Subject: Luggage arm for our storage rooms

Hello,

We run automatic luggage rooms in hotels and stations, and our own technicians keep them going. Guests leave their cases in boxes at a hatch. We want a six-axis arm with a two-tine fork to carry these boxes to two walls of lockers and back. We need 500 a year.

The payload is 50 kg, fork included, and the reach is 2,061 mm from the swivel axis to the wrist centre. Each box has two sockets, 24 mm square, 500 mm deep and 270 mm apart between centres. Its centre of mass lies 240 mm in from their mouths. The sockets stand 1.0 to 2.1 m above the floor. The arm must find them again within 0.5 mm, and report when a box is fully on.

It must turn half a turn each way from its middle position, and swing through half a turn with a full load in 2 s. If the control fails at full speed, the arm itself must stop the swing just past that range.

The arm, with whatever it stands on, may weigh 800 kg. The concrete takes M20 anchors. Our control cabinet, with six servo amplifiers, stands apart and draws 4 kW from three-phase 200 V. The rooms are dusty and get mopped, so we ask for IP54. Other tools of ours fit an ISO 9409-1-80-6-M8 face, and need 24 signal wires and a 3/8 inch air line at the upper arm.

Cables at the tool wear out first; one technician should be able to change them without opening the arm. The axes must keep their positions through a power cut.

The maker is a machine builder who buys castings from a foundry. He cuts gears, but cannot grind teeth after hardening.

Regards,
Technical operations

The designer's answer:

**What a box asks of the arm**

I take the whole 50 kg at mid-tine, slightly beyond the box's own centre of mass. That point lies 456 mm ahead of the wrist centre and 120 mm below it, so its lever is √(456² + 120²) = 472 mm and the load asks 50 × 9.81 × 0.472 = 231 N m of the wrist. At full stretch it asks 50 × 9.81 × (1.916 + 0.456) = 1,160 N m of the shoulder. The arm's own mass adds more there than the box does.

**Reach and height**

The shoulder stands 145 mm ahead of the swivel axis. The lower arm is 870 mm long, and the wrist lies 1,025 mm along and 210 mm above the elbow, so the reach is 145 + 870 + √(1,025² + 210²) = 2,061 mm.

For the top sockets the wrist rises to 2.22 m. Without a pedestal the shoulder would be at 540 mm, and the wrist would reach only 145 + √(1,916.3² − 1,680²) = 1,067 mm out at that height. An 820 mm pedestal brings this to 1,857 mm. It is a 490 mm square tube of 6.35 mm plate on eight M20 anchors. The shoulder's peak of 8,400 N m pulls the worst anchor with 8.7 kN.

**Where the wrist motors go**

Motors at the wrist would save the long shafts. But two of 6.5 kg, moved out from the elbow, add 13 × 9.81 × 1.05 = 134 N m at the shoulder, and their 120 mm frames are wider than the 104 mm forearm. So all three stand at the elbow and drive three tubes, one inside the other.

Each motor drives through a pair of 42-tooth gears of module 2, which puts it 84 mm from the forearm line. Roll and bend motors then clear each other by 1.5 × 84 − 120 = 6 mm; with 40 teeth they would touch. The inner tube, 19.05 mm outside and 16.65 mm inside, should whirl at about 5,200 rpm and runs to 3,333. A solid bar of that diameter would whirl near 3,900, which is too close.

**Six drives**

- **Swivel:** 28 N m through 35 × 88/24 = 128 to 1. The reducer limits it to 1,960 N m rated, 4,900 peak. With an estimated 760 kg m² at full reach, the peak gives 6.4 rad/s², so half a turn at up to 180°/s takes 1 + 0.5 = 1.5 s.
- **Shoulder:** 28 × 150 × 0.8 = 3,360 N m, against an estimated 3,070.
- **Elbow:** 1,560 N m, against an estimated 1,230.
- **Roll:** 300 N m, against an estimated 266. The payload loads this reducer's bearings with 50 × 9.81 × 1.096 = 538 N m, and they are rated for 1,850.
- **Bend:** 268 N m, against an estimated 266 with the wrist's own mass. This is the tightest axis.
- **Twist:** 153 N m. The fork sits at 25° to the flange and hangs low, so the load lies only 84 mm off this axis and asks 41 N m.

The 25° also keeps roll and twist from lining up when forearm and fork are both level. The shoulder motor turns fastest for its limit: 178/6 × 150 = 4,450 of 4,500 rpm.

**Gears without tooth grinding**

Quenched teeth would distort, and the maker cannot grind them true. The spur gears are therefore finish-hobbed from heat-treated 42CrMo4 and nitrided, with 0.14 mm of backlash a mesh. They run ahead of the reducers, which divide that play: 0.14/110/35 rad is 0.1 mm at the tine tips, 2.76 m out. Mitre gears, reducers, bearings and motors with brakes are bought.

**Castings and fork**

At 500 a year, patterns and cores pay for themselves, so the large hollow bodies are sand-cast, with about 3 mm of stock on machined faces. Base, turret and lower arm are ductile iron, for stiffness. The castings from the elbow on are aluminium A356, because the shoulder has to lift them. The lower arm carries the elbow from one side only, which leaves the other side free for the elbow motor. Its waist, a box of 172 × 97 mm with 12 mm walls, sees about 40 MPa at the shoulder's peak.

The tines are 22.2 mm square bars of steel C45. Half the load spread on each bends it by 245 × 488³/(8 × 210,000 × 20,300) = 0.8 mm; aluminium would bend three times as far. At the front screw hole the stress is 245 × 258/1,089 = 58 MPa.

**Stopping a runaway swing**

A fixed block on the base, 34 mm thick, would meet the turret's dog about 7° short of half a turn. Instead the dog pushes a slider, which travels 32 mm either way along a greased rod, so the full range stays free. Just past it the slider crushes a steel tube, 33.7 × 2.9 mm and 60 mm long. The loaded arm carries an estimated 3.75 kJ. At some 93 kN, friction included, that takes 40 mm, and the tube can fold about 42. Rod, slider and tubes are then changed as a set.

**Cables through a turning joint**

A harness looped round the outside of the base would sweep the cell. This one rises through the swivel, in an acetal liner of 56 mm bore. Its 0.4 m along the axis twists by 180/0.4 = 450° a metre, too much for thick jacketed cable, so the leads are loose fine-stranded cores with one thin screened pair an encoder. The air hose gets 890 mm of its own to twist in. Brackets carry the harness up the outside of the lower arm and over the elbow, where 24 signal wires and the air line end.

The tool cable runs outside in a conduit, with a plug at each end. It serves a photoelectric sensor on the fork that sees the box seated. A battery behind the connector plate keeps the encoders' turn counts.

**Putting it together, and taking it apart**

The pedestal is welded and anchored, then takes base, swivel reducer, turret and swivel motor. Shoulder reducer, its motor and the lower arm follow. The elbow is built on a bench with its gears and motors, and bolted on. Wrist and forearm are also joined on a bench, where a straight driver reaches the wrist screws through holes in the forearm's root flange. Together they slide over the shafts and onto the splines. Fork and harness come last. Each motor is held by four screws from outside, and the gear rooms have plugs for grease.

**Check against the request**

The model that follows still lacks what I ask for below under sockets and runaway stop; it can't be released until both are in it.

- **Payload 50 kg:** not shown: by estimate bend has under 1% in hand and the shoulder 9%. Both must be worked out again from weighed parts before release, with a stronger drive where one falls short, and then tested; heavy cases should lie toward the end of the box where the sockets open.
- **Reach 2,061 mm; sockets at 1.0 to 2.1 m:** met; the wrist reaches 1,857 mm out at the top.
- **Sockets:** the fit is met, the hold on the box is not. The tines are 270 mm apart, enter 492 mm at most and have 0.9 mm of play a side. But nothing keeps the box from sliding off: at full reach and 180°/s it is pulled outward at π² × 2.52 = 25 m/s², 2.5 times gravity. The fork needs a lock that holds the box without power; where it grips and what releases it have to be worked out. It counts toward the 50 kg, and the boxes may need a catch for it.
- **Half a turn each way; in 2 s:** range met; 1.5 s is an estimate to be tested.
- **Runaway stop:** not met; once changed, to be tested by crushing tubes. Even with the motor's current cut, the margin of about 2 mm, or 150 J, is less than the swivel gear's spin, 0.5 × 0.031 × 107² = 180 J. At its peak the drive would add 4,900 × 0.17 = 830 J, which is too much. It can also race to the motor's 4,500 rpm, where the arm turns at 4,500/128 = 35 rpm, or 210°/s, and carries 3,750 × (210/180)² = 5,100 J. The tubes must take at least 5,100 + 830 = 5,930 J and the spin of gears and rotor, not 93 × 42 = 3,900 J, and more if they fold further, so their length and wall have to be worked out anew; that may cost a wider base or a stronger dog. The end walls must be stronger anyway: 93,000 × 24/(46 × 30²/6) = 320 MPa at their root, and ductile iron can yield from 250. The dog and the base's end walls need inspection afterwards.
- **Return within 0.5 mm:** to be tested, after the reducers' own lost motion is added to the gears' 0.1 mm from the makers' data.
- **Box report:** to be tested; the sensor, 28 mm from the box, must switch only once it is seated.
- **Anchors:** M20 fits, but the pull isn't shown: 8.7 kN leaves out side thrust 1.36 m up and the runaway stop. It has to be worked out against the concrete.
- **Tool face, signal wires, air line:** met, with six M8 holes on an 80 mm circle, 24 wires and a 3/8 inch hose. The signal wires and the fork's cable share one socket, so another tool needs a plug of its own.
- **800 kg:** met by estimate, at 550 + 145 + 10 = 705 kg.
- **200 V, 4 kW:** voltage met. The motors' ratings add up to 13.85 kW, so 4 kW holds only as a mean over the cycle; to be tested. The swing alone peaks at 4,900 × π = 15 kW; please tell me whether your supply bears that.
- **IP54:** to be tested.
- **Tool cable:** the change is met, as it unplugs at both ends; its bend is not. It bends to a 27 mm radius, where 46 is usual, when roll and twist both stand near a full turn, so this stays open until the controller bars that pose or the conduit is led in a wider bend.
- **Positions through a power cut:** a 2.6 Ah battery keeps the counts, and a brake in each motor holds its axis. How long the one lasts, and whether the other holds 3,070/150 = 20 N m at the shoulder, has to be worked out.
- **500 a year:** suits the processes. Some castings have heavy spots far from a riser, so the first ones must be sectioned.

design.py (build123d, millimetres) builds the pieces and their assembly, and ends with product, the parts list, where each made piece names the folder of its shop programs. Its other words: bodies: what moves as one, the first standing still; joins: how the copies of a body hold; joints: a tree, each at 0 in the pose drawn; holds_by: the pair that keeps a setting, or hand, or load; stops: copies that meet at the end of a range; couples: gears, screws, belts and cables; order: each copy with the way it comes from, and how far; show: about six seconds of the product at work; stands: false if it is held, hung or bolted down; mounted: what a wall, door or bench holds; yearly: how many are made in a year; spec: the ratings, loads, sizes and flows of such a product; drives: what moves each axis; tools: tool points with their payload; harnesses: wires and cables with their ends, holds and runs, cut to length. Part 1 of 5:

FILE: design.py
"""Six-axis luggage storage arm: 50 kg payload, 2061 mm reach, on its pedestal, with a two-tine fork."""

import functools
import math
from collections import namedtuple

from build123d import *


# ---------------------------------------------------------------- kinds of feature
# A feature's plane lies on the finished face and looks toward the tool.
Seat = namedtuple("Seat", "plane d depth core above fine lead", defaults=(0, 0, 0, False, 0))  # round face or bore; core: the hole that is there before; fine: held to IT7; lead: depth of its chamfer
Spigot = namedtuple("Spigot", "plane d depth around lead", defaults=(0,))  # the plane lies on its end; around: the diameter that is cleared
Underside = namedtuple("Underside", "plane d depth width")  # the back of a flange that is depth thick, faced in to the diameter d
Recess = namedtuple("Recess", "d z0 z1 inside", defaults=(False,))  # a groove in a turned piece
Track = namedtuple("Track", "d z0 z1 depth")  # where a lip seal runs: hardened so deep to 55 HRC, and then ground
Bell = namedtuple("Bell", "d radius")  # the mouth of a bore that cables bend over: it opens to d along an arc
Flat = namedtuple("Flat", "plane width height depth corner above")  # face or pocket with round corners
Holes = namedtuple("Holes", "plane points d depth kind pitch", defaults=("drill", 0))  # drill, flat, bore, ream, tap, tap through
Bolts = namedtuple("Bolts", "plane points m grip length")  # the plane is the joint face; the heads bear grip above it
Round = namedtuple("Round", "outside inside", defaults=((),))  # (diameter, z) along a turned piece
Teeth = namedtuple("Teeth", "module count z0 z1")
Shaft = namedtuple("Shaft", "d bore hole collar spline z0 z1")
Key = namedtuple("Key", "d width height z length")  # parallel key DIN 6885 on a shaft of diameter d, centred at z
Seal = namedtuple("Seal", "shaft d width rubber")  # lip seal DIN 3760; its lip looks to +z, toward the grease
Sheet = namedtuple("Sheet", "t radius legs angles holes")  # legs: rows of (x, y0, y1); holes: (leg, points, d, tapped)
Motor = namedtuple("Motor", "frame length flange pilot pcd m shaft shoulder reach key end_m socket lead kg name")
Cycloid = namedtuple("Cycloid", "od flange pcd count m pilot depth out_d out_z crank sun bore points out_m ratio kg name")
Wave = namedtuple("Wave", "od flange pcd count m pilot out_d out_z journal stub points out_m ratio kg name")
Cuff = namedtuple("Cuff", "bore height span length m")
Mitre = namedtuple("Mitre", "module count face bore key hub front back screw_z", defaults=(0,))

X, Y, Z = Vector(1, 0, 0), Vector(0, 1, 0), Vector(0, 0, 1)


def facing(normal, x=0, y=0, z=0):
    return Plane((x, y, z), x_dir=Y if abs(normal.X) > 0.9 else X, z_dir=normal)


def polar(r, angle):
    return (r * math.cos(math.radians(angle)), r * math.sin(math.radians(angle)))


def circle(pcd, count, start=0):
    return tuple(polar(pcd / 2, start + 360 * k / count) for k in range(count))


def corners(a, b, x=0, y=0):
    return tuple((x + i * a, y + j * b) for i, j in ((-1, -1), (1, -1), (1, 1), (-1, 1)))


def pair(x, y, half, angle=0):
    u, v = polar(half, angle)
    return ((x - u, y - v), (x + u, y + v))


def shifted(points, by):
    return tuple((x + by[0], y + by[1]) for x, y in points)


def from_behind(points):
    return tuple((x, -y) for x, y in points)


def clusters(outer, inner):
    """Three groups of six screws, between the crankshafts of a cycloidal reducer."""
    group = [(outer, a) for a in (-21, -7, 7, 21)] + [(inner, a) for a in (-9, 9)]
    return tuple(polar(r, middle + a) for middle in (60, 180, 300) for r, a in group)


def steps(z, *lands):
    """(diameter, z) points of lands, each given as (diameter, z of its far end)."""
    points = []
    for d, end in lands:
        points, z = points + [(d, z), (d, end)], end
    return tuple(points)


def leg_frame(sheet, leg):
    """Where a leg of a bent sheet starts: x along it, z through its thickness."""
    at = Location()
    for rows, angle in zip(sheet.legs[:leg], sheet.angles):
        pivot = sheet.t + sheet.radius if angle > 0 else -sheet.radius
        at = at * Pos(rows[-1][0], 0, pivot) * Rot(0, -angle, 0) * Pos(0, 0, -pivot)
    return at


def bell_depth(bell, d):
    return math.sqrt(bell.radius ** 2 - (bell.radius - (bell.d - d) / 2) ** 2)


def strip(length, y0, y1):
    return ((0, y0, y1), (length, y0, y1))


# ---------------------------------------------------------------- axes and pose
PEDESTAL_H = 820
SHOULDER_X, SHOULDER_Z = 145, 540
ARM_L = 870
FOREARM_Z, FOREARM_L = 210, 1025
FLANGE_X = 175
FORK_ANGLE = 25
SWIVEL, SHOULDER, ELBOW, ROLL, BEND, TWIST = 46, -51, -52, -13, 24.7, 14.4

BASE = Pos(0, 0, PEDESTAL_H)
TURRET = BASE * Rot(0, 0, SWIVEL)
ARM = TURRET * Pos(SHOULDER_X, 0, SHOULDER_Z) * Rot(0, SHOULDER, 0)
UPPER = ARM * Pos(0, 0, ARM_L) * Rot(0, -ELBOW, 0)
WRIST = UPPER * Pos(FOREARM_L, 0, FOREARM_Z) * Rot(ROLL, 0, 0)
TILT = WRIST * Rot(0, BEND, 0)
HAND = TILT * Rot(TWIST, 0, 0)
FORK = HAND * Rot(0, -FORK_ANGLE, 0)

# ---------------------------------------------------------------- shop sizes
STOCK = 3  # on cast faces that are machined
DRAFT = 1.5
LEAD_IN = 0.5  # at 45 degrees, on turned edges
SEAT_LEAD, SEAL_LEAD, LEAD_SLOPE = 1, 2, math.tan(math.radians(30))  # on milled seats and spigots, and where rubber enters
END_PLAY = 0.2  # of an outer ring that slides between two shoulders
PLAY = 0.04  # off the shaft of a pilot
PUSH_FIT = 0.01  # H7/h6, which goes together by hand
TIGHT = 0.01  # m5 seats of inner rings
ALLOY_TIGHT = 0.02  # N7 seats in aluminium, which grows more when warm
MILLED_PLAY = 0.1  # off a milled spigot
LIP_SQUEEZE = 0.12  # share of a seal's height by which its lip presses
BACKLASH, GEAR_BACKLASH = 0.05, 0.07  # off each tooth of a spline or mitre gear, and of a spur gear
SPLINE_PLAY = 0.03
SPLINE_L, RUN_OUT, COLLAR_L, SHANK_L = 18, 12, 8, 20  # along the end of a drive shaft; the shank lies inside the tube
SHAFT_FLOAT = 0.5  # at each end of a drive shaft
PITCH = {3: 0.5, 4: 0.7, 5: 0.8, 6: 1, 8: 1.25, 10: 1.5, 12: 1.75, 16: 2, 20: 2.5}
CLEARANCE = {3: 3.4, 4: 4.5, 5: 5.5, 6: 6.6, 8: 9, 10: 11, 12: 13.5, 16: 17.5, 20: 22}
HEAD = {3: 5.5, 4: 7, 5: 8.5, 6: 10, 8: 13, 10: 16, 12: 18, 16: 24, 20: 30}
HEXAGON = {3: 2.5, 4: 3, 5: 4, 6: 5, 8: 6, 10: 8, 12: 10, 16: 14, 20: 17}
COUNTERBORE = {4: 8, 5: 10, 6: 11, 8: 14.5, 10: 17.5, 12: 20, 16: 26, 20: 40}
PLUG_M, PLUG_PITCH, PLUG_SPOT = 10, 1, 18  # grease ports, DIN 908 M10x1

# ---------------------------------------------------------------- bought drives
LARGE_MOTOR = Motor(176, 220, 18, 114.3, 200, 12, 35, 8, 65, 10, 10, 166, (0, -1, 0), 23, "AC servomotor 200 V 4.4 kW, 28 N m, to 4500 rpm, with 24 V brake, shaft seal and absolute encoder")
ELBOW_MOTOR = Motor(150, 205, 16, 110, 165, 10, 28, 8, 52, 8, 8, 138, (0.8, -0.6, 0), 14, "AC servomotor 200 V 2.5 kW, 16 N m, to 4500 rpm, with 24 V brake, shaft seal and absolute encoder")
WRIST_MOTOR = Motor(120, 180, 12, 95, 130, 8, 19, 20, 59, 6, 6, 62, (0, 0, -1), 6.5, "AC servomotor 200 V 0.85 kW, 5.4 N m, to 4500 rpm, with 24 V brake, shaft seal and absolute encoder")
TURRET_POINTS = tuple(polar(129, a) for a in (46.5, 58.5, 70.5, 175, 188, 201, 287, 300, 313))
SWIVEL_REDUCER = Cycloid(350, 22, 326, 12, 12, 296, 60, 284, 60, 84, 98, 102, TURRET_POINTS, 16, 35, 56, "hollow cycloidal reducer 35 to 1, 1960 N m, with main bearings")
SHOULDER_REDUCER = Cycloid(330, 25, 308, 16, 12, 284, 62, 244, 43, 62, 28, 56, clusters(104, 80), 12, 150, 44, "cycloidal reducer 150 to 1, 3724 N m, with main bearings")
ELBOW_REDUCER = Cycloid(280, 22, 260, 16, 10, 232, 52, 204, 45, 52, 26, 48, clusters(86, 65), 10, 129, 26, "cycloidal reducer 129 to 1, 1568 N m, with main bearings")
PILOT_H, RING_PINS = 15, 30
ROLL_REDUCER = Cycloid(190, 14, 174, 12, 8, 156, 48, 142, 35, 42, 55, 40, circle(144, 12), 8, 79, 12, "sealed hollow cycloidal reducer 79 to 1, 412 N m, with output flange and main bearings for a moment of 1850 N m")
ROLL_FLANGE_D, ROLL_FLANGE_BORE, ROLL_FLANGE_Z, ROLL_FLANGE_T = 158, 90, 45, 15  # of its output
ROLL_PINS, ROLL_INPUT_Z, ROLL_INPUT_SEAL = 10, -60, Seal(55, 72, 8, "FKM")
BEND_REDUCER = Wave(160, 12, 146, 12, 6, 130, 116, 32, 20, 28, circle(90, 16), 6, 80, 4.6, "flat strain wave reducer 40, 80 to 1, 268 N m, with crossed roller bearing")
FLANGE_POINTS = tuple(polar(34, a + s) for a in range(60, 360, 60) for s in (-11, 11))  # a pair between each two tool screws, except where the dowel stands
TWIST_REDUCER = Wave(142, 12, 128, 8, 6, 112, 92, 30, 20, 19, FLANGE_POINTS, 6, 80, 3.1, "flat strain wave reducer 32, 80 to 1, 153 N m, with crossed roller bearing")
WAVE_DEPTH = 10
SMALL_MITRE, MITRE_SCREW = Mitre(1.5, 24, 7, 12, 4, 24, 14, 32, 24.5), (4, 5)
WAVE_STUB_D = SMALL_MITRE.bore - PUSH_FIT  # the input shaft of both strain wave reducers; its mitre gear slides on, so that no press loads the wave generator
TWIST_MITRE_PINION = Mitre(2, 32, 11, 30, 8, 42, 32.7, 52)
TWIST_MITRE_GEAR = Mitre(2, 32, 11, 20, 6, 40, 29, 46)
SEALED = ("6011",)  # the others run in the grease of their gears
BEARINGS = {"6801": (12, 21, 5), "6802": (15, 24, 5), "6904": (20, 37, 9), "6204": (20, 47, 14), "6805": (25, 37, 7),
            "6906": (30, 47, 9), "6808": (40, 52, 7), "6910": (50, 72, 12), "6011": (55, 90, 18), "6812": (60, 78, 10)}
SEALS = {"Guard tube seal": Seal(80, 100, 10, "NBR"), "Wrist seal": Seal(55, 72, 8, "NBR"), "Roll gear seal": Seal(55, 72, 8, "FKM"),
         "Twist drive seal": Seal(35, 47, 7, "FKM"), "Bend gear seal": Seal(22, 32, 7, "FKM"), "Bend spindle seal": Seal(18, 24, 4, "FKM")}


def case_bolts(unit, plane, length):
    return Bolts(plane, circle(unit.pcd, unit.count, 180 / unit.count), unit.m, unit.flange, length)


def motor_bolts(motor, plane, length):
    return Bolts(plane, circle(motor.pcd, 4, 45), motor.m, motor.flange, length)


# ---------------------------------------------------------------- pedestal
PEDESTAL_W, PEDESTAL_T, PEDESTAL_R = 490, 6.35, 19
TOP_W, TOP_T, TOP_PLATE, TOP_CORNER = 540, 25, 25.4, 15
TOP_UNFACED = 324  # the plate closes the base from below
FLOOR_PLATE_T, FLOOR_HOLE, ANCHORS = 19.05, 300, corners(205, 130) + corners(130, 205)  # close to the walls
SHELL_FLAT = PEDESTAL_W / 2 - PEDESTAL_R - PEDESTAL_T
PEDESTAL_SHELL = Sheet(PEDESTAL_T, PEDESTAL_R, [strip(n * SHELL_FLAT, 0, PEDESTAL_H - TOP_T) for n in (1, 2, 1)], (90, 90), ())
HAND_HOLE, HAND_HOLE_Z, HATCH_D, HATCH_T = 260, 230, 310, 2.66  # in the far side, for the anchors' nuts
HATCH_BOLTS = Bolts(facing(Y, 0, PEDESTAL_W / 2, HAND_HOLE_Z), circle(286, 6), 6, HATCH_T, 10)
PEDESTAL_BACK = PEDESTAL_SHELL._replace(holes=((1, ((SHELL_FLAT, HAND_HOLE_Z),), HAND_HOLE, False), (1, shifted(HATCH_BOLTS.points, (SHELL_FLAT, HAND_HOLE_Z)), 6, True)))

# ---------------------------------------------------------------- base
FOOT_W, FOOT_T, BASE_PARTING = 455, 36, 10
BASE_H, BARREL_D = 190, 350
BOX_BACK, BOX_FRONT, BOX_W, BOX_TOP = -375, -220, 286, 210
TUNNEL_W, TUNNEL_FLOOR, TUNNEL_TOP = 216, 24, 170
WINDOW_W, WINDOW_H, PANEL_Z = 236, 156, 110
FOOT_BOLTS = Bolts(facing(Z), corners(195, 153) + corners(112, 195), 20, 37, 60)
FOOT_WASHER_T = 3
FOOT_DOWELS = ((0, 208), (0, -208))
FOOT_SLOT = (14, 12 + PUSH_FIT, 21)  # length, width, depth; under the foot, for the first dowel, which only clocks the base
SWIVEL_SEAT = facing(Z, z=BASE_H)
SWIVEL_CASE_BOLTS = case_bolts(SWIVEL_REDUCER, SWIVEL_SEAT, 45)
PANEL = Plane((BOX_BACK, 0, PANEL_Z), x_dir=-Y, z_dir=-X)
PANEL_W, PANEL_H, PANEL_T = 276, 196, 4.76
PANEL_BOLTS = Bolts(PANEL, corners(131, 90) + pair(0, 0, 91.5, 90), 6, PANEL_T, 12)
BOX_DRAFT, RATING_PLATE = 1, (96, 34, 0.76)
RATING_PLATE_AT = Pos(-308, -BOX_W / 2, BASE_PARTING) * Rot(90 - BOX_DRAFT, 0, 0) * Pos(0, 48)
BONDING_BOLT = Bolts(facing(Z, -170, -190, FOOT_T - 2), ((0, 0),), 8, 1.6, 12)  # for an earth strap, on a bare spot face
GASKET_W, GASKET_T, GASKET_BED = 4.5, 2, 1.6  # squeezed by a fifth when the plate seats
BOX_ROOM_L, LUG_T, EARTH_WASHER = 120, 1, (6.4, 11, 0.7)
SUMP_UNDER, SUMP_FLOOR, SUMP_HOLE, SUMP_SEAT = 107, 122, 94, 11  # the floor of the swivel's grease room, and the depth of its seal's seat
SUMP_DRAIN = facing(Y, 0, BARREL_D / 2 + 1, SUMP_FLOOR + 6)
# The swivel's stop: from either side the turret's dog carries a slider along a rod, and 1 degree past the range drives it into a soft steel tube.
# The tube folds and brings the loaded arm to rest. Rod, slider and tubes are then changed as one. The rod and the slider's finger are greased.
STOP_AXIS, STOP_TRAVEL = facing(-Y, -252, 0, 232), 32
SLIDER_W, SLIDER_T, SLIDER_BORE = 47, 34, 28
FINGER_ROOT, FINGER_TIP, FINGER_TOP, FINGER_TAPER = 18, 40, 10, 18  # from the rod's axis, and the degrees of each flank
CRUSH_D, CRUSH_WALL, CRUSH_L = 33.7, 2.9, 60  # EN 10220 tube, DN 25
STOP_WALL_Y, STOP_WALL_W, STOP_WALL_T, STOP_WALL_TOP = SLIDER_T / 2 + STOP_TRAVEL + CRUSH_L, 46, 30, 251
STOP_TRACK_Z = 208  # the slider's flat foot runs just over it, and so keeps the finger level
ROD_D, ROD_END_D, ROD_END_L, ROD_HALF = 27.6, 16 - MILLED_PLAY, 15, STOP_WALL_Y - END_PLAY
STOP_ROD = Round(steps(-ROD_HALF - ROD_END_L, (ROD_END_D, -ROD_HALF), (ROD_D, ROD_HALF), (ROD_END_D, ROD_HALF + ROD_END_L)))
STOP_ROD_BOLTS = Bolts(facing(Y, y=-ROD_END_D / 2), pair(0, 0, STOP_WALL_Y + 7, 90), 6, 13, 25)
EARTH_BOLTS = Bolts(facing(-X, BOX_BACK + 16 + BOX_ROOM_L, 0, 145), tuple((y, 0) for y in range(-60, 61, 20)), 6, LUG_T + EARTH_WASHER[2], 12)  # on a milled face that is left bare
POWER_AT, SIGNAL_AT, USER_AT, FIELDBUS_AT, AIR_AT = (72, -24), (0, -36), (-66, -50), (-66, 2), (88, 52)
POWER_SCREWS, SOCKET_SCREWS, FIELDBUS_SCREWS = corners(16, 51.5), corners(17.5, 17.5), ((-20, 0), (20, 0))  # size 16B housing; MIL-DTL-5015 shell 24
POWER_WINDOW, SOCKET_HOLE, FIELDBUS_HOLE = (36, 86), 36, 12
AIR_M, AIR_PITCH, AIR_NUT_T = 16.662, 1.337, 6  # ISO 228 G 3/8
HOSE_D = 9.525
BOARD_W, BOARD_H, BOARD_T, BOARD_AT, STANDOFF_H = 164, 46, 1.6, (-30, 50), 10
BOARD_HOLES, ENCODER_PLUG_X = corners(77, 18) + pair(0, 0, 18, 90), range(-55, 56, 22)
BATTERY_AT, BATTERY_SCREWS = (-105, -25), ((0, -34), (0, 34))

# ---------------------------------------------------------------- turret
TURRET_Z = BASE_H + SWIVEL_REDUCER.out_z
DISC_D, TURRET_PARTING, DECK_Z = 410, 285, 328
DECK = ((206, -70), (206, 70), (125, 200), (-120, 200), (-202, 90), (-202, -90), (-120, -200), (125, -200))
LIFT_PAD_X, LIFT_PAD_Y, LIFT_PAD_W, LIFT_PAD_Z, LIFT_PAD_H = 97, 230, 34, 299, 62
STOP_DOG, STOP_DOG_Z = ((193, 44), (204, 44), (208, 19), (234, 12.5)), 222  # one flank of the dog under the front of the deck
TOWER_D, TOWER_FRONT, TOWER_BACK, SHOULDER_MOTOR_Y = 336, -45, 34, 70
GEAR_ROOM_D, GEAR_ROOM_TOP, CABLE_HOLE, MOTOR_PAD, DECK_UNDERSIDE = 230, 292, 72, 158, 306
SWIVEL_GEAR_TEETH, SWIVEL_PINION_TEETH = Teeth(2.5, 88, 0, 18), Teeth(2.5, 24, 164, 184)
SWIVEL_GEAR_Z, SWIVEL_MOTOR_Z, SWIVEL_MOTOR_ANGLE = 262, 445, 118
SWIVEL_MOTOR_XY = polar(SWIVEL_GEAR_TEETH.module * (SWIVEL_GEAR_TEETH.count + SWIVEL_PINION_TEETH.count) / 2, SWIVEL_MOTOR_ANGLE)
SWIVEL_MOTOR_SEAT = facing(Z, *SWIVEL_MOTOR_XY, SWIVEL_MOTOR_Z)
SHOULDER_SEAT = facing(-Y, SHOULDER_X, TOWER_FRONT, SHOULDER_Z)
SHOULDER_MOTOR_SEAT = facing(Y, SHOULDER_X, SHOULDER_MOTOR_Y, SHOULDER_Z)
TURRET_BOLTS = Bolts(facing(Z, z=TURRET_Z), TURRET_POINTS, 16, 53, 70)
SWIVEL_MOTOR_BOLTS = motor_bolts(LARGE_MOTOR, SWIVEL_MOTOR_SEAT, 40)
SHOULDER_MOTOR_BOLTS = motor_bolts(LARGE_MOTOR, SHOULDER_MOTOR_SEAT, 40)
SHOULDER_CASE_BOLTS = case_bolts(SHOULDER_REDUCER, SHOULDER_SEAT, 45)
SWIVEL_GEAR = Round(steps(0, (225, 18)), steps(0, (92, 8), (100, 18)))
SWIVEL_GEAR_BOLTS = Bolts(facing(Z), circle(122, 6), 6, 11, 20)
PINION_BEARING_Z, PINION_WELL = 120, 84  # a bearing so far from the motor's face takes the tooth force
SWIVEL_PINION = Round(steps(8, (52, PINION_BEARING_Z - 1), (55 + TIGHT, PINION_BEARING_Z + 18), (62, 164), (65, 184)), steps(8, (35, 72), (11, 172), (18, 184)))
KEYWAY_RELIEF, HOB_RELIEF = Recess(45, 58, 62, True), Recess(52, 144, SWIVEL_PINION_TEETH.z0)
GUARD_TUBE = Round((*steps(0, (116 - 4 * PLAY, 6), (80, 179), (78, 180)), (76, 184)), steps(0, (CABLE_HOLE, 184)))  # its tapered end leads it through two seals
GUARD_TRACK = Track(SEALS["Guard tube seal"].shaft, 10, 184, 0.8)  # under both seals
GUARD_BOLTS = Bolts(facing(-Z, z=GEAR_ROOM_TOP), circle(100, 4, 45), 5, 6, 16)
BOOT_SEAT_D, BOOT_SEAT_TOP, BOOT_ROOM_D = 86, 342, 106  # a collar round the cable hole, and the room that the motor's pedestal leaves round it
LINER_D, LINER_BORE, LINER_Z, LINER_RIM = CABLE_HOLE - 0.4, 56, (102, BOOT_SEAT_TOP + 1), (79, 4)  # it stands out of the metal at both ends
LINER_BELL = Bell(70, 70)
CABLE_LINER = Round(steps(LINER_Z[0], (LINER_D, GEAR_ROOM_TOP), (LINER_RIM[0], GEAR_ROOM_TOP + LINER_RIM[1]), (LINER_D, LINER_Z[1])), steps(LINER_Z[0], (LINER_BORE, LINER_Z[1])))
TURRET_PLUGS = (facing(Z, -20, -92, DECK_Z - 2), facing(Z, -92, -8, DECK_Z - 2),
                facing(Y, SHOULDER_X, TOWER_BACK - 2, SHOULDER_Z + 120), facing(Y, SHOULDER_X + 120, TOWER_BACK - 2, SHOULDER_Z))

# ---------------------------------------------------------------- lower arm
# z along the arm, inner face, outer face, half width
ARM_ROWS = ((0, -100, -262, 143), (87, -104, -264, 129), (174, -116, -266, 109), (261, -136, -267, 96), (348, -154, -267, 89), (435, -165, -267, 86),
            (522, -170, -267, 86), (609, -171, -267, 89), (696, -170, -268, 100), (783, -168, -268, 112), (ARM_L, -167, -268, 118))
ARM_WALL, ARM_CORNER = 12, 24
LOWER_HUB_D, UPPER_HUB_D, HUB_RECESS = 296, 244, 4
LOWER_HUB_Y = TOWER_FRONT - SHOULDER_REDUCER.out_z
ELBOW_SEAT_Y = -120
UPPER_HUB_Y = ELBOW_SEAT_Y - ELBOW_REDUCER.out_z
LOWER_POCKET_Y, UPPER_POCKET_Y = -122, -195
ARM_SLOPES = (((-165, -160), (-274, 215)), ((-274, 695), (-197, 1000)))  # (y, z) lines along which the rims fall toward the ends
LOWER_HUB = Plane((0, LOWER_HUB_Y, 0), x_dir=Z, z_dir=-Y)
UPPER_HUB = Plane((0, UPPER_HUB_Y, ARM_L), x_dir=Z, z_dir=-Y)
LOWER_HUB_BOLTS = Bolts(LOWER_HUB, SHOULDER_REDUCER.points, 12, 25, 45)
UPPER_HUB_BOLTS = Bolts(UPPER_HUB, ELBOW_REDUCER.points, 10, 21, 40)
ARM_PLUGS = (facing(-Y, 0, LOWER_POCKET_Y + 1, 28), facing(-Y, 0, UPPER_POCKET_Y + 1, ARM_L - 28))  # grease goes in over the input gears, through the reducer, and out beside the motor
CORE_HOLE_D, CORE_HOLES = 54, (facing(Y, 0, -144, 340), facing(Y, 0, -167, 630))
STOP_LUG_X, STOP_LUG_Y, STOP_LUG_Z = 108, -214, 655
RIM_LUGS = ((146, -216, 0, 51), (89, -168, -124, 20), (126, -206, ARM_L, 18))  # zero marks: the mouth of each lug's tapped hole, and half its length
RIM_SCALLOP, SIDE_HOLE = facing(-Y, -46, -220, 965), facing(-X, -109, -206, 188)  # in the rim of the upper hub; tapped in the rear face
TROUGH_Y, TROUGH_Z = -272, (220, 480)

# ---------------------------------------------------------------- elbow housing and the gears behind the forearm
RING_D, ELBOW_MOTOR_Y = 292, -30
PLATE_X, GEAR_CASE_X, GEAR_FLOOR_X, GEAR_CASE_FRONT = 62, 78, 133, 144
ROLL_BARREL_D, ROLL_SEAT_X = 200, 385
RIGHT_PAD_Y, LEFT_PAD_Y, PAD_X, PAD_W = -146, 112, 167, 58
LEDGE_Z, LOBE_W, GEAR_POCKET_D = 385, 130, 98
NECK_RIGHT, NECK_WALL = -102, 14  # the box between the ring and the barrel; its hollow reaches to the middle plane
SHELF = ((-142, 20), (-142, 104), (-100, 128), (80, 138), (88, 164), (196, 164), (216, 150), (214, 126), (140, 30))  # along the top of the ring, from the boss for an optional stop to the neck
ZERO_LUGS = (-58, 4)
TRANSFER_MODULE, TRANSFER_COUNT = 2, 42
TRANSFER_TIP = TRANSFER_MODULE * (TRANSFER_COUNT + 2)
WRIST_MOTOR_ANGLES = {"roll": 180, "bend": 60, "twist": 300}
WRIST_MOTOR_AT = {axis: polar(TRANSFER_MODULE * TRANSFER_COUNT, a) for axis, a in WRIST_MOTOR_ANGLES.items()}
FOREARM_LINE = facing(X, z=FOREARM_Z)
ELBOW_SEAT = facing(-Y, y=ELBOW_SEAT_Y)
ELBOW_MOTOR_SEAT = facing(Y, y=ELBOW_MOTOR_Y)
GEAR_CASE_FACE = facing(-X, GEAR_CASE_X, 0, FOREARM_Z)
ROLL_SEAT = FOREARM_LINE.offset(ROLL_SEAT_X)
CROWN_PAD = Plane((300, 0, 320), x_dir=(*polar(1, 30), 0), z_dir=Z)
ELBOW_CASE_BOLTS = case_bolts(ELBOW_REDUCER, ELBOW_SEAT, 45)
ELBOW_MOTOR_BOLTS = motor_bolts(ELBOW_MOTOR, ELBOW_MOTOR_SEAT, 30)
ROLL_CASE_BOLTS = case_bolts(ROLL_REDUCER, ROLL_SEAT, 30)
PLATE_T = GEAR_CASE_X - PLATE_X
PLATE_BOLTS = Bolts(GEAR_CASE_FACE, ((-139, 20), (-139, -20), (-84, -57), (42, 130), (42, -130), (99, 73), (99, -73), (80, 0)), 6, 9, 20)
PLATE_DOWELS = ((-141, 0), (98, 0))
DOWEL_SLOT = (8, 6 + PUSH_FIT, 11)  # length, width, depth; it points at the second dowel, which centres the motor plate, so that the first only clocks it
WRIST_MOTOR_BOLTS = Bolts(facing(-X, PLATE_X, 0, FOREARM_Z), tuple((x + u, y + v) for x, y in WRIST_MOTOR_AT.values() for u, v in circle(WRIST_MOTOR.pcd, 4, 45)), 8, WRIST_MOTOR.flange, 25)
# Along the forearm line, from the elbow axis
BEND_GEAR_TEETH, TWIST_GEAR_TEETH, ROLL_GEAR_TEETH = (Teeth(TRANSFER_MODULE, TRANSFER_COUNT, x, x + 12) for x in (82, 96, 110))
BEND_SPLINE, TWIST_SPLINE, ROLL_SPLINE = 14, 27, 43  # teeth of module 1
BEND_GEAR = Round(steps(71, (25 + TIGHT, 78), (28, 82), (TRANSFER_TIP, 94), (28, 96), (25 + TIGHT, 103), (22, 111)), steps(71, (18, 77), (BEND_SPLINE - 1, 111)))
TWIST_GEAR = Round(steps(96, (TRANSFER_TIP, 108), (43, 110), (40 + TIGHT, 124), (35, 143)), steps(96, (37, 103), (32, 111.5), (TWIST_SPLINE - 1, 143)))
ROLL_GEAR = Round(steps(110, (TRANSFER_TIP, 122), (65, GEAR_FLOOR_X), (60 + TIGHT, 153), (55, 176)), steps(110, (52, 124), (47, 132), (ROLL_SPLINE - 1, 176)))
BEND_TRACK, TWIST_TRACK, ROLL_TRACK = (Track(*gear.outside[-2], gear.outside[-2][1] + 10, 0.6) for gear in (BEND_GEAR, TWIST_GEAR, ROLL_GEAR))
ROLL_SEAL_X, BORE_CAP = 163, (18, 6)  # the floor of the seal's seat; diameter and height of the cap in the bend gear
WAVE_SPRING = (30.7, 36.6, 0.4, 1.7)  # bore, outside, sheet and fitted height; it is 3.8 high when free, and loads the six bearings in a row
# From the motor's face; one pinion serves bend and, turned round, roll
END_PINION = Round(steps(20, (TRANSFER_TIP, 32), (34, 60)), steps(20, (WRIST_MOTOR.shaft, 60)))
MIDDLE_PINION = Round(steps(20, (34, 34), (TRANSFER_TIP, 46), (34, 60)), steps(20, (WRIST_MOTOR.shaft, 60)))
END_PINION_TEETH, MIDDLE_PINION_TEETH = (Teeth(TRANSFER_MODULE, TRANSFER_COUNT, z, z + 12) for z in (20, 34))
# Three tubes, one inside the other, with a splined end welded into each end. Each floats between its own gear, which its collar meets, and the socket that it drives.
# The bend shaft whirls at 5200 rpm and runs to 3333
COLLAR_Z = SPLINE_L + RUN_OUT - SHAFT_FLOAT
SLEEVE_BACK, SPINDLE_FLOOR = -216, -161  # from the wrist centre
ROLL_SHAFT = Shaft(44.45, 38.1, 33, 47, Teeth(1, ROLL_SPLINE, 0, SPLINE_L), ROLL_GEAR.outside[-1][1] - COLLAR_Z, ROLL_SEAT_X + ROLL_INPUT_Z + COLLAR_Z)
TWIST_SHAFT = Shaft(28.575, 23.8, 20.5, 31, Teeth(1, TWIST_SPLINE, 0, SPLINE_L), TWIST_GEAR.outside[-1][1] - COLLAR_Z, FOREARM_L + SLEEVE_BACK + COLLAR_Z)
BEND_SHAFT = Shaft(19.05, 16.65, 0, 19, Teeth(1, BEND_SPLINE, 0, SPLINE_L), BEND_GEAR.outside[-1][1] - COLLAR_Z, FOREARM_L + SPINDLE_FLOOR - SHAFT_FLOAT)

# ---------------------------------------------------------------- forearm and wrist, from the wrist centre
TUBE_D, TUBE_WALL, FOREARM_FLANGE_D = 104, 9, 176
FOREARM_ROOT, FOREARM_SKIRT = ROLL_SEAT_X + ROLL_FLANGE_Z - FOREARM_L, 13  # the skirt centres it on the reducer's flange
WRIST_JOINT, SPIGOT_END, SPIGOT_D = -110, -150, 80
DRUM_D, DRUM_HALF, WRIST_ROOM_D, NECK_D = 112, 52, 94, 82
FOREARM_BOLTS = Bolts(facing(X, FOREARM_ROOT), ROLL_REDUCER.points, 8, 18, 30)  # 20 mm off the tube, which leaves room for a straight nutrunner
JOINT_CORNER, JOINT_NECK, JOINT_NECK_END = 12, 99, -190  # the square flanges are as wide as the tube, which narrows behind them for the screws' heads and a bit socket
DRIVER_HOLE = 14.5  # through the root flange, in line with each wrist screw, for the socket's straight extension
WRIST_BOLTS, WRIST_DOWELS = Bolts(facing(-X, WRIST_JOINT), corners(42, 42), 10, 14, 35), ((26, -42), (-26, 42))
NOSE_SLOT = (10, 8 + PUSH_FIT, 9)  # length, width, depth; in the forearm, for the first dowel, which only clocks the wrist
BEND_SEAT, TRUNNION_SEAT = facing(-Y, y=-DRUM_HALF), facing(Y, y=DRUM_HALF)
BEND_CASE_BOLTS = case_bolts(BEND_REDUCER, BEND_SEAT, 25)
TRUNNION_BOLTS = Bolts(TRUNNION_SEAT, circle(88, 6), 6, 6.5, 20)
SEAL_BOSS_Y, SEAL_BOSS_D = 66, 84
RETAINER_T, SLEEVE_BEARING_X = 10, SPIGOT_END + 2
SPINDLE_BEARING_X = -SMALL_MITRE.back - 2 * BEARINGS["6801"][2]  # two bearings side by side carry the spindle's mitre gear
RETAINER = Round(steps(END_PLAY / 2 - 2, (47 - PLAY, 0), (SPIGOT_D - 2, RETAINER_T)), steps(END_PLAY / 2 - 2, (42, 3), (47, RETAINER_T)))
RETAINER_BOLTS = Bolts(facing(-X, SPIGOT_END), circle(64, 3, 30), 5, RETAINER_T, 20)
TWIST_SLEEVE = Round(steps(SLEEVE_BACK, (35, SLEEVE_BEARING_X), (30 + TIGHT, -29)), steps(SLEEVE_BACK, (TWIST_SPLINE - 1, -157), (24, -145), (19, SPINDLE_BEARING_X), (21, -29)))
SLEEVE_GROOVE = Recess(28.6, -TWIST_MITRE_PINION.front, 1.6 - TWIST_MITRE_PINION.front)  # for a circlip DIN 471
BEARING_SPACER = Round(steps(SLEEVE_BEARING_X + 9, (46.8, -61)), steps(SLEEVE_BEARING_X + 9, (42, -61)))
BEND_SPINDLE = Round(steps(-182, (22, -158), (18, -151), (17, -150), (15 + TIGHT, -145), (14.5, SPINDLE_BEARING_X), (12 + TIGHT, -14)), steps(-182, (BEND_SPLINE - 1, SPINDLE_FLOOR + 1)))
SPINDLE_SEAL_X = -156
SLEEVE_TRACK, SPINDLE_TRACK = Track(SEALS["Twist drive seal"].shaft, -163, SLEEVE_BEARING_X, 1), Track(SEALS["Bend spindle seal"].shaft, -157, -150, 1)
SLEEVE_RELIEF, SPINDLE_RELIEF = Recess(30, -185, -182, True), Recess(17, SPINDLE_FLOOR - 4, SPINDLE_FLOOR, True)  # the splines run out into these
SLEEVE_SOCKET, SPINDLE_SOCKET = Teeth(1, TWIST_SPLINE, SLEEVE_BACK, SLEEVE_RELIEF.z0), Teeth(1, BEND_SPLINE, BEND_SPINDLE.inside[0][1], SPINDLE_RELIEF.z0)
CROSS_SPACER = Round(steps(55, (24, 77)), steps(55, (20.2, 77)))  # carries the end screw's pull from one inner ring to the other
TRUNNION = Round(steps(46, (70 - PLAY, 52), (104, 58.5), (SEALS["Wrist seal"].shaft, 74 - END_PLAY), (50 - TIGHT, 86)), steps(46, (37, 55), (32, 77 - END_PLAY / 2), (37, 86)))
CROSS_SHAFT = Round(steps(26, (24, 29), (20 + TIGHT, 102.5)))
SIDE_SHAFT = Round(steps(14, (12 + TIGHT, 32), (20 + TIGHT, 54), (26, 63), (20 + TIGHT, 102.5)))
SIDE_GEAR_TEETH, SIDE_PINION_TEETH = Teeth(2, 54, 91, 103), Teeth(2, 36, 91, 103)
SIDE_SHAFT_X = SIDE_GEAR_TEETH.module * (SIDE_GEAR_TEETH.count + SIDE_PINION_TEETH.count) / 2
SIDE_GEAR = Round(steps(86, (29, 91), (112, 103)), steps(86, (20, 103)))
SIDE_PINION = Round(steps(77, (30, 91), (76, 103)), steps(77, (20, 103)))
SLEEVE_KEY, SPINDLE_KEY = Key(30, 8, 5, -44.5, 14), Key(12, 4, 4, -23, 12)  # the hollow sleeve takes the low form, DIN 6885-3
CROSS_KEY, SIDE_MITRE_KEY, SPUR_KEY = Key(20, 6, 6, 37.5, 14), Key(12, 4, 4, 23, 12), Key(20, 6, 6, 94, 14)
TILT_RING_D, TILT_RING_BORE, TILT_RING_Y, CAP_Y = 200, 165, -55, -72
TILT_BARREL_R, TILT_PORT_ANGLE = 30, 115
TILT_PORTS = [Plane((SIDE_SHAFT_X, 0, 0), x_dir=Y, z_dir=X.rotate(Axis.Y, s * TILT_PORT_ANGLE)).offset(TILT_BARREL_R) for s in (1, -1)]  # filler and drain, on each side of the twist mitres
CAP_PILOT, CAP_PILOT_H = 170, 3  # centres the tilt body on the bend axis
TWIST_SEAT_X, SIDE_CASE_Y, SIDE_FLOOR_Y, SIDE_COVER_Y, SIDE_COVER_T = 133, 74, 88, 111, 6.35
SIDE_CASE_R, SIDE_ROOM_R = (68, 50), (58, 40)
TWIST_SEAT = facing(X, TWIST_SEAT_X)
TWIST_CASE_BOLTS = case_bolts(TWIST_REDUCER, TWIST_SEAT, 25)
SIDE_CASE_BOLTS = Bolts(facing(Y, y=SIDE_CASE_Y), corners(19, 26, SIDE_SHAFT_X), 6, 7, 20)
SIDE_COVER_BOLTS = Bolts(facing(Y, y=SIDE_COVER_Y), tuple(polar(63, a) for a in (75, 127, 180, 233, 285)) + tuple((SIDE_SHAFT_X + x, y) for x, y in (polar(45, a) for a in (-85, 0, 85))), 4, SIDE_COVER_T, 12)
BEND_CAP = Round((*steps(-CAP_Y - CAP_PILOT_H, (CAP_PILOT - PLAY, -CAP_Y), (TILT_RING_D, 80)), (190, 86), (160, 92), (122, 95), (114, 95), (114, 98)),
                 steps(-CAP_Y - CAP_PILOT_H, (160, -CAP_Y), (136, 81), (BEND_REDUCER.out_d, 84)))
CAP_RIM_BOLTS = Bolts(facing(-Y, y=CAP_Y), circle(183, 12, 15), 6, 6, 18)
CAP_HUB_BOLTS = Bolts(BEND_SEAT.offset(BEND_REDUCER.out_z), BEND_REDUCER.points, 6, 7.5, 18)
# The tool face is ISO 9409-1-80-6-M8.
TOOL_FLANGE = Round(steps(160, (100, FLANGE_X)), steps(160, (TWIST_REDUCER.out_d, 163), (50, FLANGE_X)))
TOOL_POINTS, TOOL_DOWEL = circle(80, 6, 30), ((40, 0),)

# ---------------------------------------------------------------- fork, from the wrist centre, level
FORK_W, FORK_BACK, FORK_NOTCH, FORK_FRONT, FORK_Z, FORK_T = 330, 72, 94, 212, -160, 12.7
FORK_DECK = FORK_Z + FORK_T
TINE_W, TINE_Y, TINE_Z, TINE_ROOT, TINE_TIP = 22.225, 135, -120, 74, 700
BLOCK_W, BLOCK_Y, BLOCK_TOP = 44, 141, -96
ADAPTER_W, ADAPTER_T, ADAPTER_UP, ADAPTER_DOWN = 104, 15.88, 55, 70
GUSSET = ((125, FORK_DECK), (FORK_FRONT, FORK_DECK), (FORK_FRONT, -66), (197, -31), (182, -24))
GUSSET_SPARE_HOLES = range(32, 78, 15)  # down its back edge
GUSSET_Y = ADAPTER_W / 2 + FORK_T / 2
BEAM_W, BEAM_H, BEAM_X = 19.05, 19.05, 112
TOOL_BOLTS = Bolts(facing(X, FLANGE_X), TOOL_POINTS, 8, ADAPTER_T, 25)
ADAPTER_EDGE_HOLES = (38, -36, -58)
GUSSET_POINTS = tuple(tuple(Vector(FLANGE_X + ADAPTER_T / 2, v).rotate(Axis.Z, -FORK_ANGLE))[:2] for v in ADAPTER_EDGE_HOLES)
UNDER_FORK = facing(-Z, z=FORK_DECK)
GUSSET_FOOT_X, BLOCK_FOOT_X, TINE_SCREW_X = (168, 200), (108, 178), (88, 143, 198)
GUSSET_FOOT_BOLTS = Bolts(UNDER_FORK, tuple((x, s * GUSSET_Y) for x in GUSSET_FOOT_X for s in (1, -1)), 6, 6.5, 18)
BLOCK_BOLTS = Bolts(UNDER_FORK, tuple((x, s * BLOCK_Y + v) for x in BLOCK_FOOT_X for s in (1, -1) for v in (-13, 13)), 6, 6.5, 16)
BEAM_BOLTS = Bolts(UNDER_FORK, tuple((BEAM_X, y) for y in (-100, -35, 35, 100)), 6, 6.5, 16)
SENSOR_AT, SENSOR_SCREWS = (168, 91), ((0, -15), (0, 15))
COVER_T, COVER_R, COVER_GAP, COVER_SCREW_X, COVER_SCREW_Y = 1.52, 2, 2, 48, 12
FORK_COVER = Sheet(COVER_T, COVER_R, (strip(BLOCK_TOP - FORK_Z - COVER_R, -69, 69), strip(34, -69, 69)), (90,),
                   ((1, pair(BLOCK_W / 2 - COVER_R - COVER_SCREW_Y + COVER_GAP, 0, COVER_SCREW_X, 90), CLEARANCE[4], False),))
END_SCREWS = pair(0, 9, 15)
TINE_TIP_HOLE, TINE_TIP_X = 6, (682, 666)
POST_T, POST_CLAMP, POST_LEAN = 4.76, (186, 62), 20  # the conduit leaves it backward, and so winds on the wrist
CONDUIT_POST = ((172, -68), (194, -68), (194, 36), (217, 63), (210, 82), (155, 62), (162, 42), (172, 32))  # in the plane of the left gusset, from the wrist centre

# ---------------------------------------------------------------- harness brackets
BRACKET_T, BRACKET_R, SADDLE_T, SADDLE_R = 6.35, 11.5, 4.76, 7
CLAMP_SPAN, BRANCH_SPAN, CLIP_SPAN, CLAMP_FOOT, CUFF_WALL = 36, 25, 22, 4, 4
CUFFS = {"Tunnel clamp": Cuff(37, 32, CLAMP_SPAN, 48, 6), "Trunk clamp": Cuff(39, 32, CLAMP_SPAN, 48, 6), "Harness clamp": Cuff(32, 32, CLAMP_SPAN, 48, 6),
         "Branch clamp": Cuff(24, 21, BRANCH_SPAN, 24, 5), "Conduit clamp": Cuff(23.5, 18, CLIP_SPAN, 24, 5)}
OUTRIGGER_POINTS, TROUGH_POINTS = ((35, -18), (95, -18), (95, 18)), pair(55, 0, 62, 90)
SIDE_POINTS, GUARD_POINTS, LEFT_POINTS = corners(12, 42, 23, 214), pair(25, 300, 13), corners(14, 30, 142, -220)
GUARD_EAR = 12  # from the top guard's rear bend to its foot
SADDLE_AT, SADDLE_TURN, CUFF_TURN = (40, 125), -28, -15  # on the saddle the cuff is turned further toward the elbow axis
UPPER_USER_AT, UPPER_AIR_AT = (37, -265), (37, -205)
OUTRIGGER = Sheet(BRACKET_T, BRACKET_R, (strip(140, -34, 34), strip(319, -34, 34), ((0, -34, 34), (20, -34, 62), (50, -34, 62), (89, -15, 30))), (90, 90),
                  ((1, OUTRIGGER_POINTS, 9, False), (0, pair(48, 0, CLAMP_SPAN), 6, True), (2, pair(43, 0, CLAMP_SPAN), 6, True)))
TROUGH = Sheet(BRACKET_T, BRACKET_R, (((0, -70, 70), (42, -85, 85)), strip(110, -85, 85), ((0, -85, 85), (42, -70, 70))), (40, 40),
               ((1, TROUGH_POINTS, 9, False), (1, pair(55, -22, CLAMP_SPAN), 6, True)))
SIDE_BRACKET = Sheet(BRACKET_T, BRACKET_R, (((0, 155, 272), (44, 155, 272), (53, 152, 212)), ((0, 152, 212), (99, 85, 165)), strip(90, 85, 165)), (90, -90),
                     ((0, SIDE_POINTS, 9, False), (2, pair(*SADDLE_AT, CLAMP_SPAN, SADDLE_TURN + CUFF_TURN), 6, True)))
SADDLE = Sheet(SADDLE_T, SADDLE_R, (((0, -24, 24), (94, -40, 40)), ((0, -40, 40), (58, -105, 62)), ((0, -105, 62), (14, -105, 62), (42, -25, 0))), (90, 80),
               ((0, pair(46, 0, CLAMP_SPAN, CUFF_TURN), 6.6, False), (2, ((12, 23), (12, -4), (12, -85)), 5, False)))
TOP_GUARD = Sheet(BRACKET_T, BRACKET_R, (((0, 335, 360), (20, 335, 385), (50, 335, 385)), ((0, 335, 385), (8, 335, 385), (12, 284, 385), (62, 284, 385), (66, 335, 385), (112, 335, 385)),
                                         ((0, 335, 385), (70, 335, 378))), (-35, -35), ((1, shifted(GUARD_POINTS, (GUARD_EAR, 0)), 9, False),))
LEFT_BRACKET = Sheet(BRACKET_T, BRACKET_R, (((0, -400, -310), (65, -400, -310), (112, -330, -175), (180, -300, -175)), strip(70, -300, -175)), (90,),
                     ((0, LEFT_POINTS, 9, False), (0, pair(30, -355, CLAMP_SPAN, 90), 6, True), (1, (UPPER_USER_AT,), SOCKET_HOLE, False),
                      (1, tuple((UPPER_USER_AT[0] + x, UPPER_USER_AT[1] + y) for x, y in SOCKET_SCREWS), 4, True), (1, (UPPER_AIR_AT,), AIR_M, True)))
OUTRIGGER_BOLTS = Bolts(Plane((-150, -8, DECK_Z), x_dir=-Y, z_dir=Z), OUTRIGGER_POINTS, 8, BRACKET_T, 20)
OUTRIGGER_FRAME = OUTRIGGER_BOLTS.plane.location * leg_frame(OUTRIGGER, 1).inverse()
DECK_CUFF, DECK_CLAMP = CUFFS["Trunk clamp"], OUTRIGGER_FRAME * Pos(48, 0, BRACKET_T)
BOOT_WALL, BOOT_SQUEEZE, BOOT_FOOT_L, BOOT_NECK_L = 2, 0.3, 12, 7  # its foot is tied on the turret's collar, and its neck on the end of the deck clamp
BOOT_FOLDS = ((113, 47), (105, 41), (99, 47), (96, 37), (95, 36))
TIE_W, TIE_T = 4.8, 1.3

TROUGH_BOLTS = [Bolts(facing(-Y, -55, TROUGH_Y, z), TROUGH_POINTS, 8, BRACKET_T, 16) for z in TROUGH_Z]
SIDE_BRACKET_BOLTS = Bolts(facing(-Y, 140, RIGHT_PAD_Y), SIDE_POINTS, 8, BRACKET_T, 20)
TOP_GUARD_BOLTS = Bolts(SIDE_BRACKET_BOLTS.plane, GUARD_POINTS, 8, BRACKET_T, 20)
LEFT_BRACKET_BOLTS = Bolts(facing(Y, 25, LEFT_PAD_Y), LEFT_POINTS, 8, BRACKET_T, 20)
BASE_CLAMP_BOLTS = Bolts(Plane((-195, 0, TUNNEL_FLOOR), x_dir=-Y, z_dir=Z), pair(0, 0, CLAMP_SPAN), 6, CLAMP_FOOT, 16)
CROWN_CLAMP_BOLTS = Bolts(CROWN_PAD, pair(0, 0, CLAMP_SPAN), 6, CLAMP_FOOT, 16)
DECK_CLIP_BOLTS = Bolts(Plane((-160, SWIVEL_MOTOR_XY[1] + 20, 372), x_dir=Z, z_dir=-X), pair(0, 0, BRANCH_SPAN), 5, CLAMP_FOOT, 10)
CONDUIT_CLAMP_BOLTS = Bolts(Plane((358, 48, 314), x_dir=(*polar(1, -115), 0), z_dir=Z), pair(0, 0, CLIP_SPAN), 5, CLAMP_FOOT, 16)


# ================================================================ sketches
def outline(points, r=0):
    with BuildSketch() as sketch:
        area = sum(a[0] * b[1] - a[1] * b[0] for a, b in zip(points, (*points[1:], points[0])))
        Polygon(*(points if area > 0 else points[::-1]), align=None)
        if r:
            fillet(sketch.vertices(), r)
    return sketch.sketch


def rectangle(x0, x1, y0, y1, r=0):
    return outline(((x0, y0), (x1, y0), (x1, y1), (x0, y1)), r)


def oval(r0, r1, distance):
    """Two circles along x, joined by their tangents."""
    angle = math.degrees(math.acos((r0 - r1) / distance))
    (a, b), (c, d) = polar(r0, angle), polar(r1, angle)
    with BuildSketch() as sketch:
        with BuildLine():
            ThreePointArc((a, b), (-r0, 0), (a, -b))
            Line((a, -b), (distance + c, -d))
            ThreePointArc((distance + c, -d), (distance + r1, 0), (distance + c, d))
            Line((distance + c, d), (a, b))
        make_face()
    return sketch.sketch


def octagon(width, cut, r=0):
    a, b = width / 2, width / 2 - cut
    return outline(((a, -b), (a, b), (b, a), (-b, a), (-a, b), (-a, -b), (-b, -a), (b, -a)), r)


def half_tooth(module, count, r, thinner):
    """Half the angle of an involute tooth of 20 degrees at radius r."""
    pitch, pressure = module * count / 2, math.radians(20)
    there = math.acos(min(1, pitch * math.cos(pressure) / r))
    return math.degrees((math.pi * module / 2 - thinner) / (2 * pitch) + math.tan(pressure) - pressure - math.tan(there) + there)


def thinning(teeth):
    return GEAR_BACKLASH if teeth.module > 1 else BACKLASH


def flank(module, count, middle, side, thinner):
    """Four points from root to tip on one side of the tooth gap that lies at the angle middle."""
    pitch = module * count / 2
    root, tip = pitch - 1.25 * module, pitch + 1.1 * module
    start = max(root + 0.1 * module, pitch * math.cos(math.radians(20)))
    return [polar(r, middle + side * (180 / count - half_tooth(module, count, r, thinner))) for r in (root, start, (start + tip) / 2, tip)]


def toothed(module, count, gaps, thinner=BACKLASH):
    """The closed line through the tooth gaps at these angles."""
    edges = []
    for here, following in zip(gaps, gaps[1:] + gaps[:1]):
        a, b = flank(module, count, here, -1, thinner), flank(module, count, here, 1, thinner)
        edges += [Edge.make_three_point_arc(*a[:0:-1]), Edge.make_line(a[1], a[0]), Edge.make_line(a[0], b[0]), Edge.make_line(b[0], b[1]),
                  Edge.make_three_point_arc(*b[1:]), Edge.make_line(b[3], flank(module, count, following, -1, thinner)[3])]
    return Wire(edges)


def spline_points(count):
    """Outline of a splined bore of module 1."""
    side = [(r, half_tooth(1, count, r, BACKLASH - 2 * SPLINE_PLAY)) for r in (count / 2 + v for v in (-0.55, 0, 0.55, 1.1))]
    return [polar(r, 360 * k / count + a) for k in range(count) for r, a in [(r, -a) for r, a in side] + side[::-1]]


def section(turned):
    """(r, z) corners of a turned piece, up the outside and down the inside, with a lead-in on every outer edge."""
    inside = turned.inside or ((0, turned.outside[0][1]),)
    if inside[-1][1] < turned.outside[-1][1]:
        inside = (*inside, (0, inside[-1][1]), (0, turned.outside[-1][1]))
    ring = [Vector(d / 2, z) for d, z in dict.fromkeys((*turned.outside, *inside[::-1]))]
    points = []
    for before, here, after in zip(ring[-1:] + ring, ring, ring[1:] + ring[:1]):
        a, b = here - before, after - here
        deep_drilled = here.X == min(p.X for p in ring) and min(abs(here.Y - turned.outside[k][1]) for k in (0, -1)) > 60
        if here.X > 0 and a.normalized().cross(b.normalized()).Z > 0.99 and min(a.length, b.length) > 1.9 * LEAD_IN and not deep_drilled:
            points += [here - a.normalized() * LEAD_IN, here + b.normalized() * LEAD_IN]
        else:
            points.append(here)
    return [(p.X, p.Y) for p in points]


# ================================================================ features, added to the part that is being built
def boss(plane, d, z0, z1, points=((0, 0),), mode=Mode.ADD):
    with Locations(*[plane.location * Pos(x, y, (z0 + z1) / 2) for x, y in points]):
        Cylinder(d / 2, abs(z1 - z0), mode=mode)


def bore(plane, d, z0, z1, points=((0, 0),)):
    boss(plane, d, z0, z1, points, Mode.SUBTRACT)


def pad(plane, sketch, z0, z1, draft=0, mode=Mode.ADD):
    extrude(plane.offset(z0) * sketch, z1 - z0, dir=plane.z_dir, taper=draft, mode=mode)


def pocket(plane, sketch, z0, z1):
    pad(plane, sketch, z0, z1, mode=Mode.SUBTRACT)


def spin(points, plane=Plane.XY, mode=Mode.ADD):
    """Revolves (r, z) points about the plane's normal."""
    revolve(plane * (Plane.XZ * outline(tuple(points))), Axis(plane.origin, plane.z_dir), mode=mode)


def lump(plane, sketch, height, edge, draft=DRAFT):
    """A drafted cast body with a rounded top edge."""
    with BuildPart() as part:
        extrude(sketch, height, taper=draft)
        fillet(part.faces().sort_by(Axis.Z)[-1].edges(), edge)
    return plane * part.part


def cut_teeth(teeth):
    """A tooth points toward +x."""
    line = toothed(teeth.module, teeth.count, [360 * (k + 0.5) / teeth.count for k in range(teeth.count)], thinning(teeth))
    pocket(Plane.XY, Face(Wire.make_circle(teeth.module * (teeth.count / 2 + 2)), [line]), teeth.z0, teeth.z1)


def cut_spline(count, z0, z1):
    pocket(Plane.XY, outline(spline_points(count)), z0, z1)


def keyway_depth(d, height):
    return d / 2 + 0.4 * height + 0.3


def cut_keyway(d, width, z0, z1, height=None):
    pocket(Plane.XY, rectangle(0, keyway_depth(d, height or width), -width / 2, width / 2), z0, z1)


def key_seat(key):
    return Flat(Plane((key.d / 2, 0, key.z), x_dir=Z, z_dir=X), key.length, key.width, 0.6 * key.height, key.width / 2, 1)


def flat_outline(flat):
    with BuildSketch() as sketch:
        if flat.height > 2 * flat.corner:
            RectangleRounded(flat.width, flat.height, flat.corner)
        else:
            SlotOverall(flat.width, flat.height)
    return sketch.sketch


def tap_drill(holes):
    """Diameter and depth of the hole that is drilled before a tap, and how deep the tap goes."""
    pitch = holes.pitch or PITCH[holes.d]
    thread = holes.depth + (2 * pitch if holes.kind == "tap through" else 0)
    per_mm = 10 if holes.d - pitch < 13 else 2  # stock drills
    return round((holes.d - pitch + 0.01) * per_mm) / per_mm, thread + 2 * pitch, round(thread, 2)


def hole_section(holes):
    r = holes.d / 2
    if holes.kind.startswith("tap"):
        d, depth, thread = tap_drill(holes)
        return ((0, 0), (r, 0), (r, -thread), (d / 2, -thread), (d / 2, -depth), (0, -depth))
    if holes.kind == "bore":
        return ((0, 0), (r + SEAT_LEAD * LEAD_SLOPE, 0), (r, -SEAT_LEAD), (r, -holes.depth), (0, -holes.depth))
    return ((0, 0), (r, 0), (r, -holes.depth), (0, -holes.depth))


def machine(features):
    """Cuts faces, bores and pockets, and then all the holes."""
    drilled = []
    for f in features:
        if isinstance(f, Seat) and f.lead:
            spin(((0, f.above), (f.d / 2 + (f.lead + f.above) * LEAD_SLOPE, f.above), (f.d / 2, -f.lead), (f.d / 2, -f.depth), (0, -f.depth)), f.plane, Mode.SUBTRACT)
        elif isinstance(f, Seat):
            bore(f.plane, f.d, -f.depth, f.above)
        elif isinstance(f, Spigot):
            spin(dict.fromkeys(((f.d / 2 - f.lead * LEAD_SLOPE, 0), (f.around / 2, 0), (f.around / 2, -f.depth), (f.d / 2, -f.depth), (f.d / 2, -f.lead))), f.plane, Mode.SUBTRACT)
        elif isinstance(f, Underside):
            spin(corners(f.d / 4, f.width / 2, 0.75 * f.d, -f.depth - f.width / 2), f.plane, Mode.SUBTRACT)
        elif isinstance(f, Recess):
            spin(((f.d / 2, f.z0), (f.d / 2, f.z1), (0 if f.inside else f.d, f.z1), (0 if f.inside else f.d, f.z0)), mode=Mode.SUBTRACT)
        elif isinstance(f, Flat):
            pocket(f.plane, flat_outline(f), -f.depth, f.above)
        else:
            hole = Solid.revolve(Plane.XZ * outline(hole_section(f)).face(), 360, Axis.Z)
            drilled += [f.plane.location * Pos(x, y) * hole for x, y in f.points]
    if drilled:
        add(drilled, mode=Mode.SUBTRACT)


def face_off(plane, d, core=0, above=STOCK + 1):
    return Seat(plane, d, 0, core, above)


def pilot(plane, d, depth, core=0, lead=SEAT_LEAD):
    return Seat(plane, d, depth, core, fine=True, lead=lead)


def dowel_slot(seat, dowels, size):
    """A blind slot for the first of two dowels that stand on the mating seat; it points at the second."""
    first, second = (seat.from_local_coords(p) for p in dowels)
    return Flat(Plane(first, x_dir=second - first, z_dir=-seat.z_dir), *size, size[1] / 2, 0)


def tapped(bolts, through=0):
    if through:
        return Holes(bolts.plane, bolts.points, bolts.m, through, "tap through")
    return Holes(bolts.plane, bolts.points, bolts.m, math.ceil(bolts.length - bolts.grip + 1.6 * PITCH[bolts.m]), "tap")


def counterbored(bolts, top):
    """Clearance holes, with the heads sunk from top above the joint face."""
    return [Holes(bolts.plane.offset(top), bolts.points, COUNTERBORE[bolts.m], top - bolts.grip, "flat"),
            Holes(bolts.plane.offset(bolts.grip), bolts.points, CLEARANCE[bolts.m], bolts.grip + 1)]


def head_seats(bolts, top):
    """Counterbores that are wide enough for an end mill."""
    return [Seat(Plane(bolts.plane.location * Pos(x, y, top)), COUNTERBORE[bolts.m], top - bolts.grip) for x, y in bolts.points]


def spot_faces(ports):
    return [Holes(port.offset(9), ((0, 0),), PLUG_SPOT, 9, "flat") for port in ports]


def grease_port(plane, depth):
    return [Holes(plane, ((0, 0),), 6, depth), Holes(plane, ((0, 0),), PLUG_M, 10, "tap", PLUG_PITCH)]


def turned_piece(turned, features=(), teeth=None, spline=None, keyway=None):
    with BuildPart() as part:
        spin(section(turned))
        machine(features)
        if teeth:
            cut_teeth(teeth)
        if spline:
            cut_spline(spline.count, spline.z0, spline.z1)
        if keyway:
            cut_keyway(*keyway)
    return part.part


def plate(sketch, t, features=()):
    with BuildPart() as part:
        extrude(sketch, t, dir=Z)
        machine(features)
    return part.part


def sheet_holes(sheet):
    return [Holes(Plane(leg_frame(sheet, leg)).offset(sheet.t), points, d, sheet.t, "tap through" if thread else "drill", AIR_PITCH if d == AIR_M else 0) for leg, points, d, thread in sheet.holes]


def bent_sheet(sheet):
    with BuildPart() as part:
        for k, rows in enumerate(sheet.legs):
            leg = Plane(leg_frame(sheet, k))
            pad(leg, outline([(x, y) for x, y, _ in rows] + [(x, y) for x, _, y in rows[::-1]]), 0, sheet.t)
            if k < len(sheet.angles):
                (x, y0, y1), angle = rows[-1], sheet.angles[k]
                pivot = leg.from_local_coords((x, 0, sheet.t + sheet.radius if angle > 0 else -sheet.radius))
                revolve(leg * (Plane.YZ.offset(x) * rectangle(y0, y1, 0, sheet.t)), Axis(pivot, leg.y_dir * -math.copysign(1, angle)), abs(angle))
        machine(sheet_holes(sheet))
    return part.part


# ================================================================ pedestal
TOP_FACE = Plane.XY.offset(TOP_T)
PEDESTAL_TOP_FACE = [Spigot(Plane.XY.offset(TOP_PLATE), TOP_UNFACED, TOP_PLATE - TOP_T, 1.42 * FOOT_W)]  # faced under the foot
PEDESTAL_TOP_HOLES = [Holes(TOP_FACE, FOOT_BOLTS.points, 20, TOP_T, "tap through"), Holes(TOP_FACE, FOOT_DOWELS, 12, TOP_T, "ream")]


def pedestal_top_blank():
    return plate(outline(corners(TOP_W / 2, TOP_W / 2), TOP_CORNER), TOP_PLATE)


def make_pedestal_top():
    with BuildPart() as part:
        add(pedestal_top_blank())
        machine(PEDESTAL_TOP_FACE + PEDESTAL_TOP_HOLES)
    return part.part
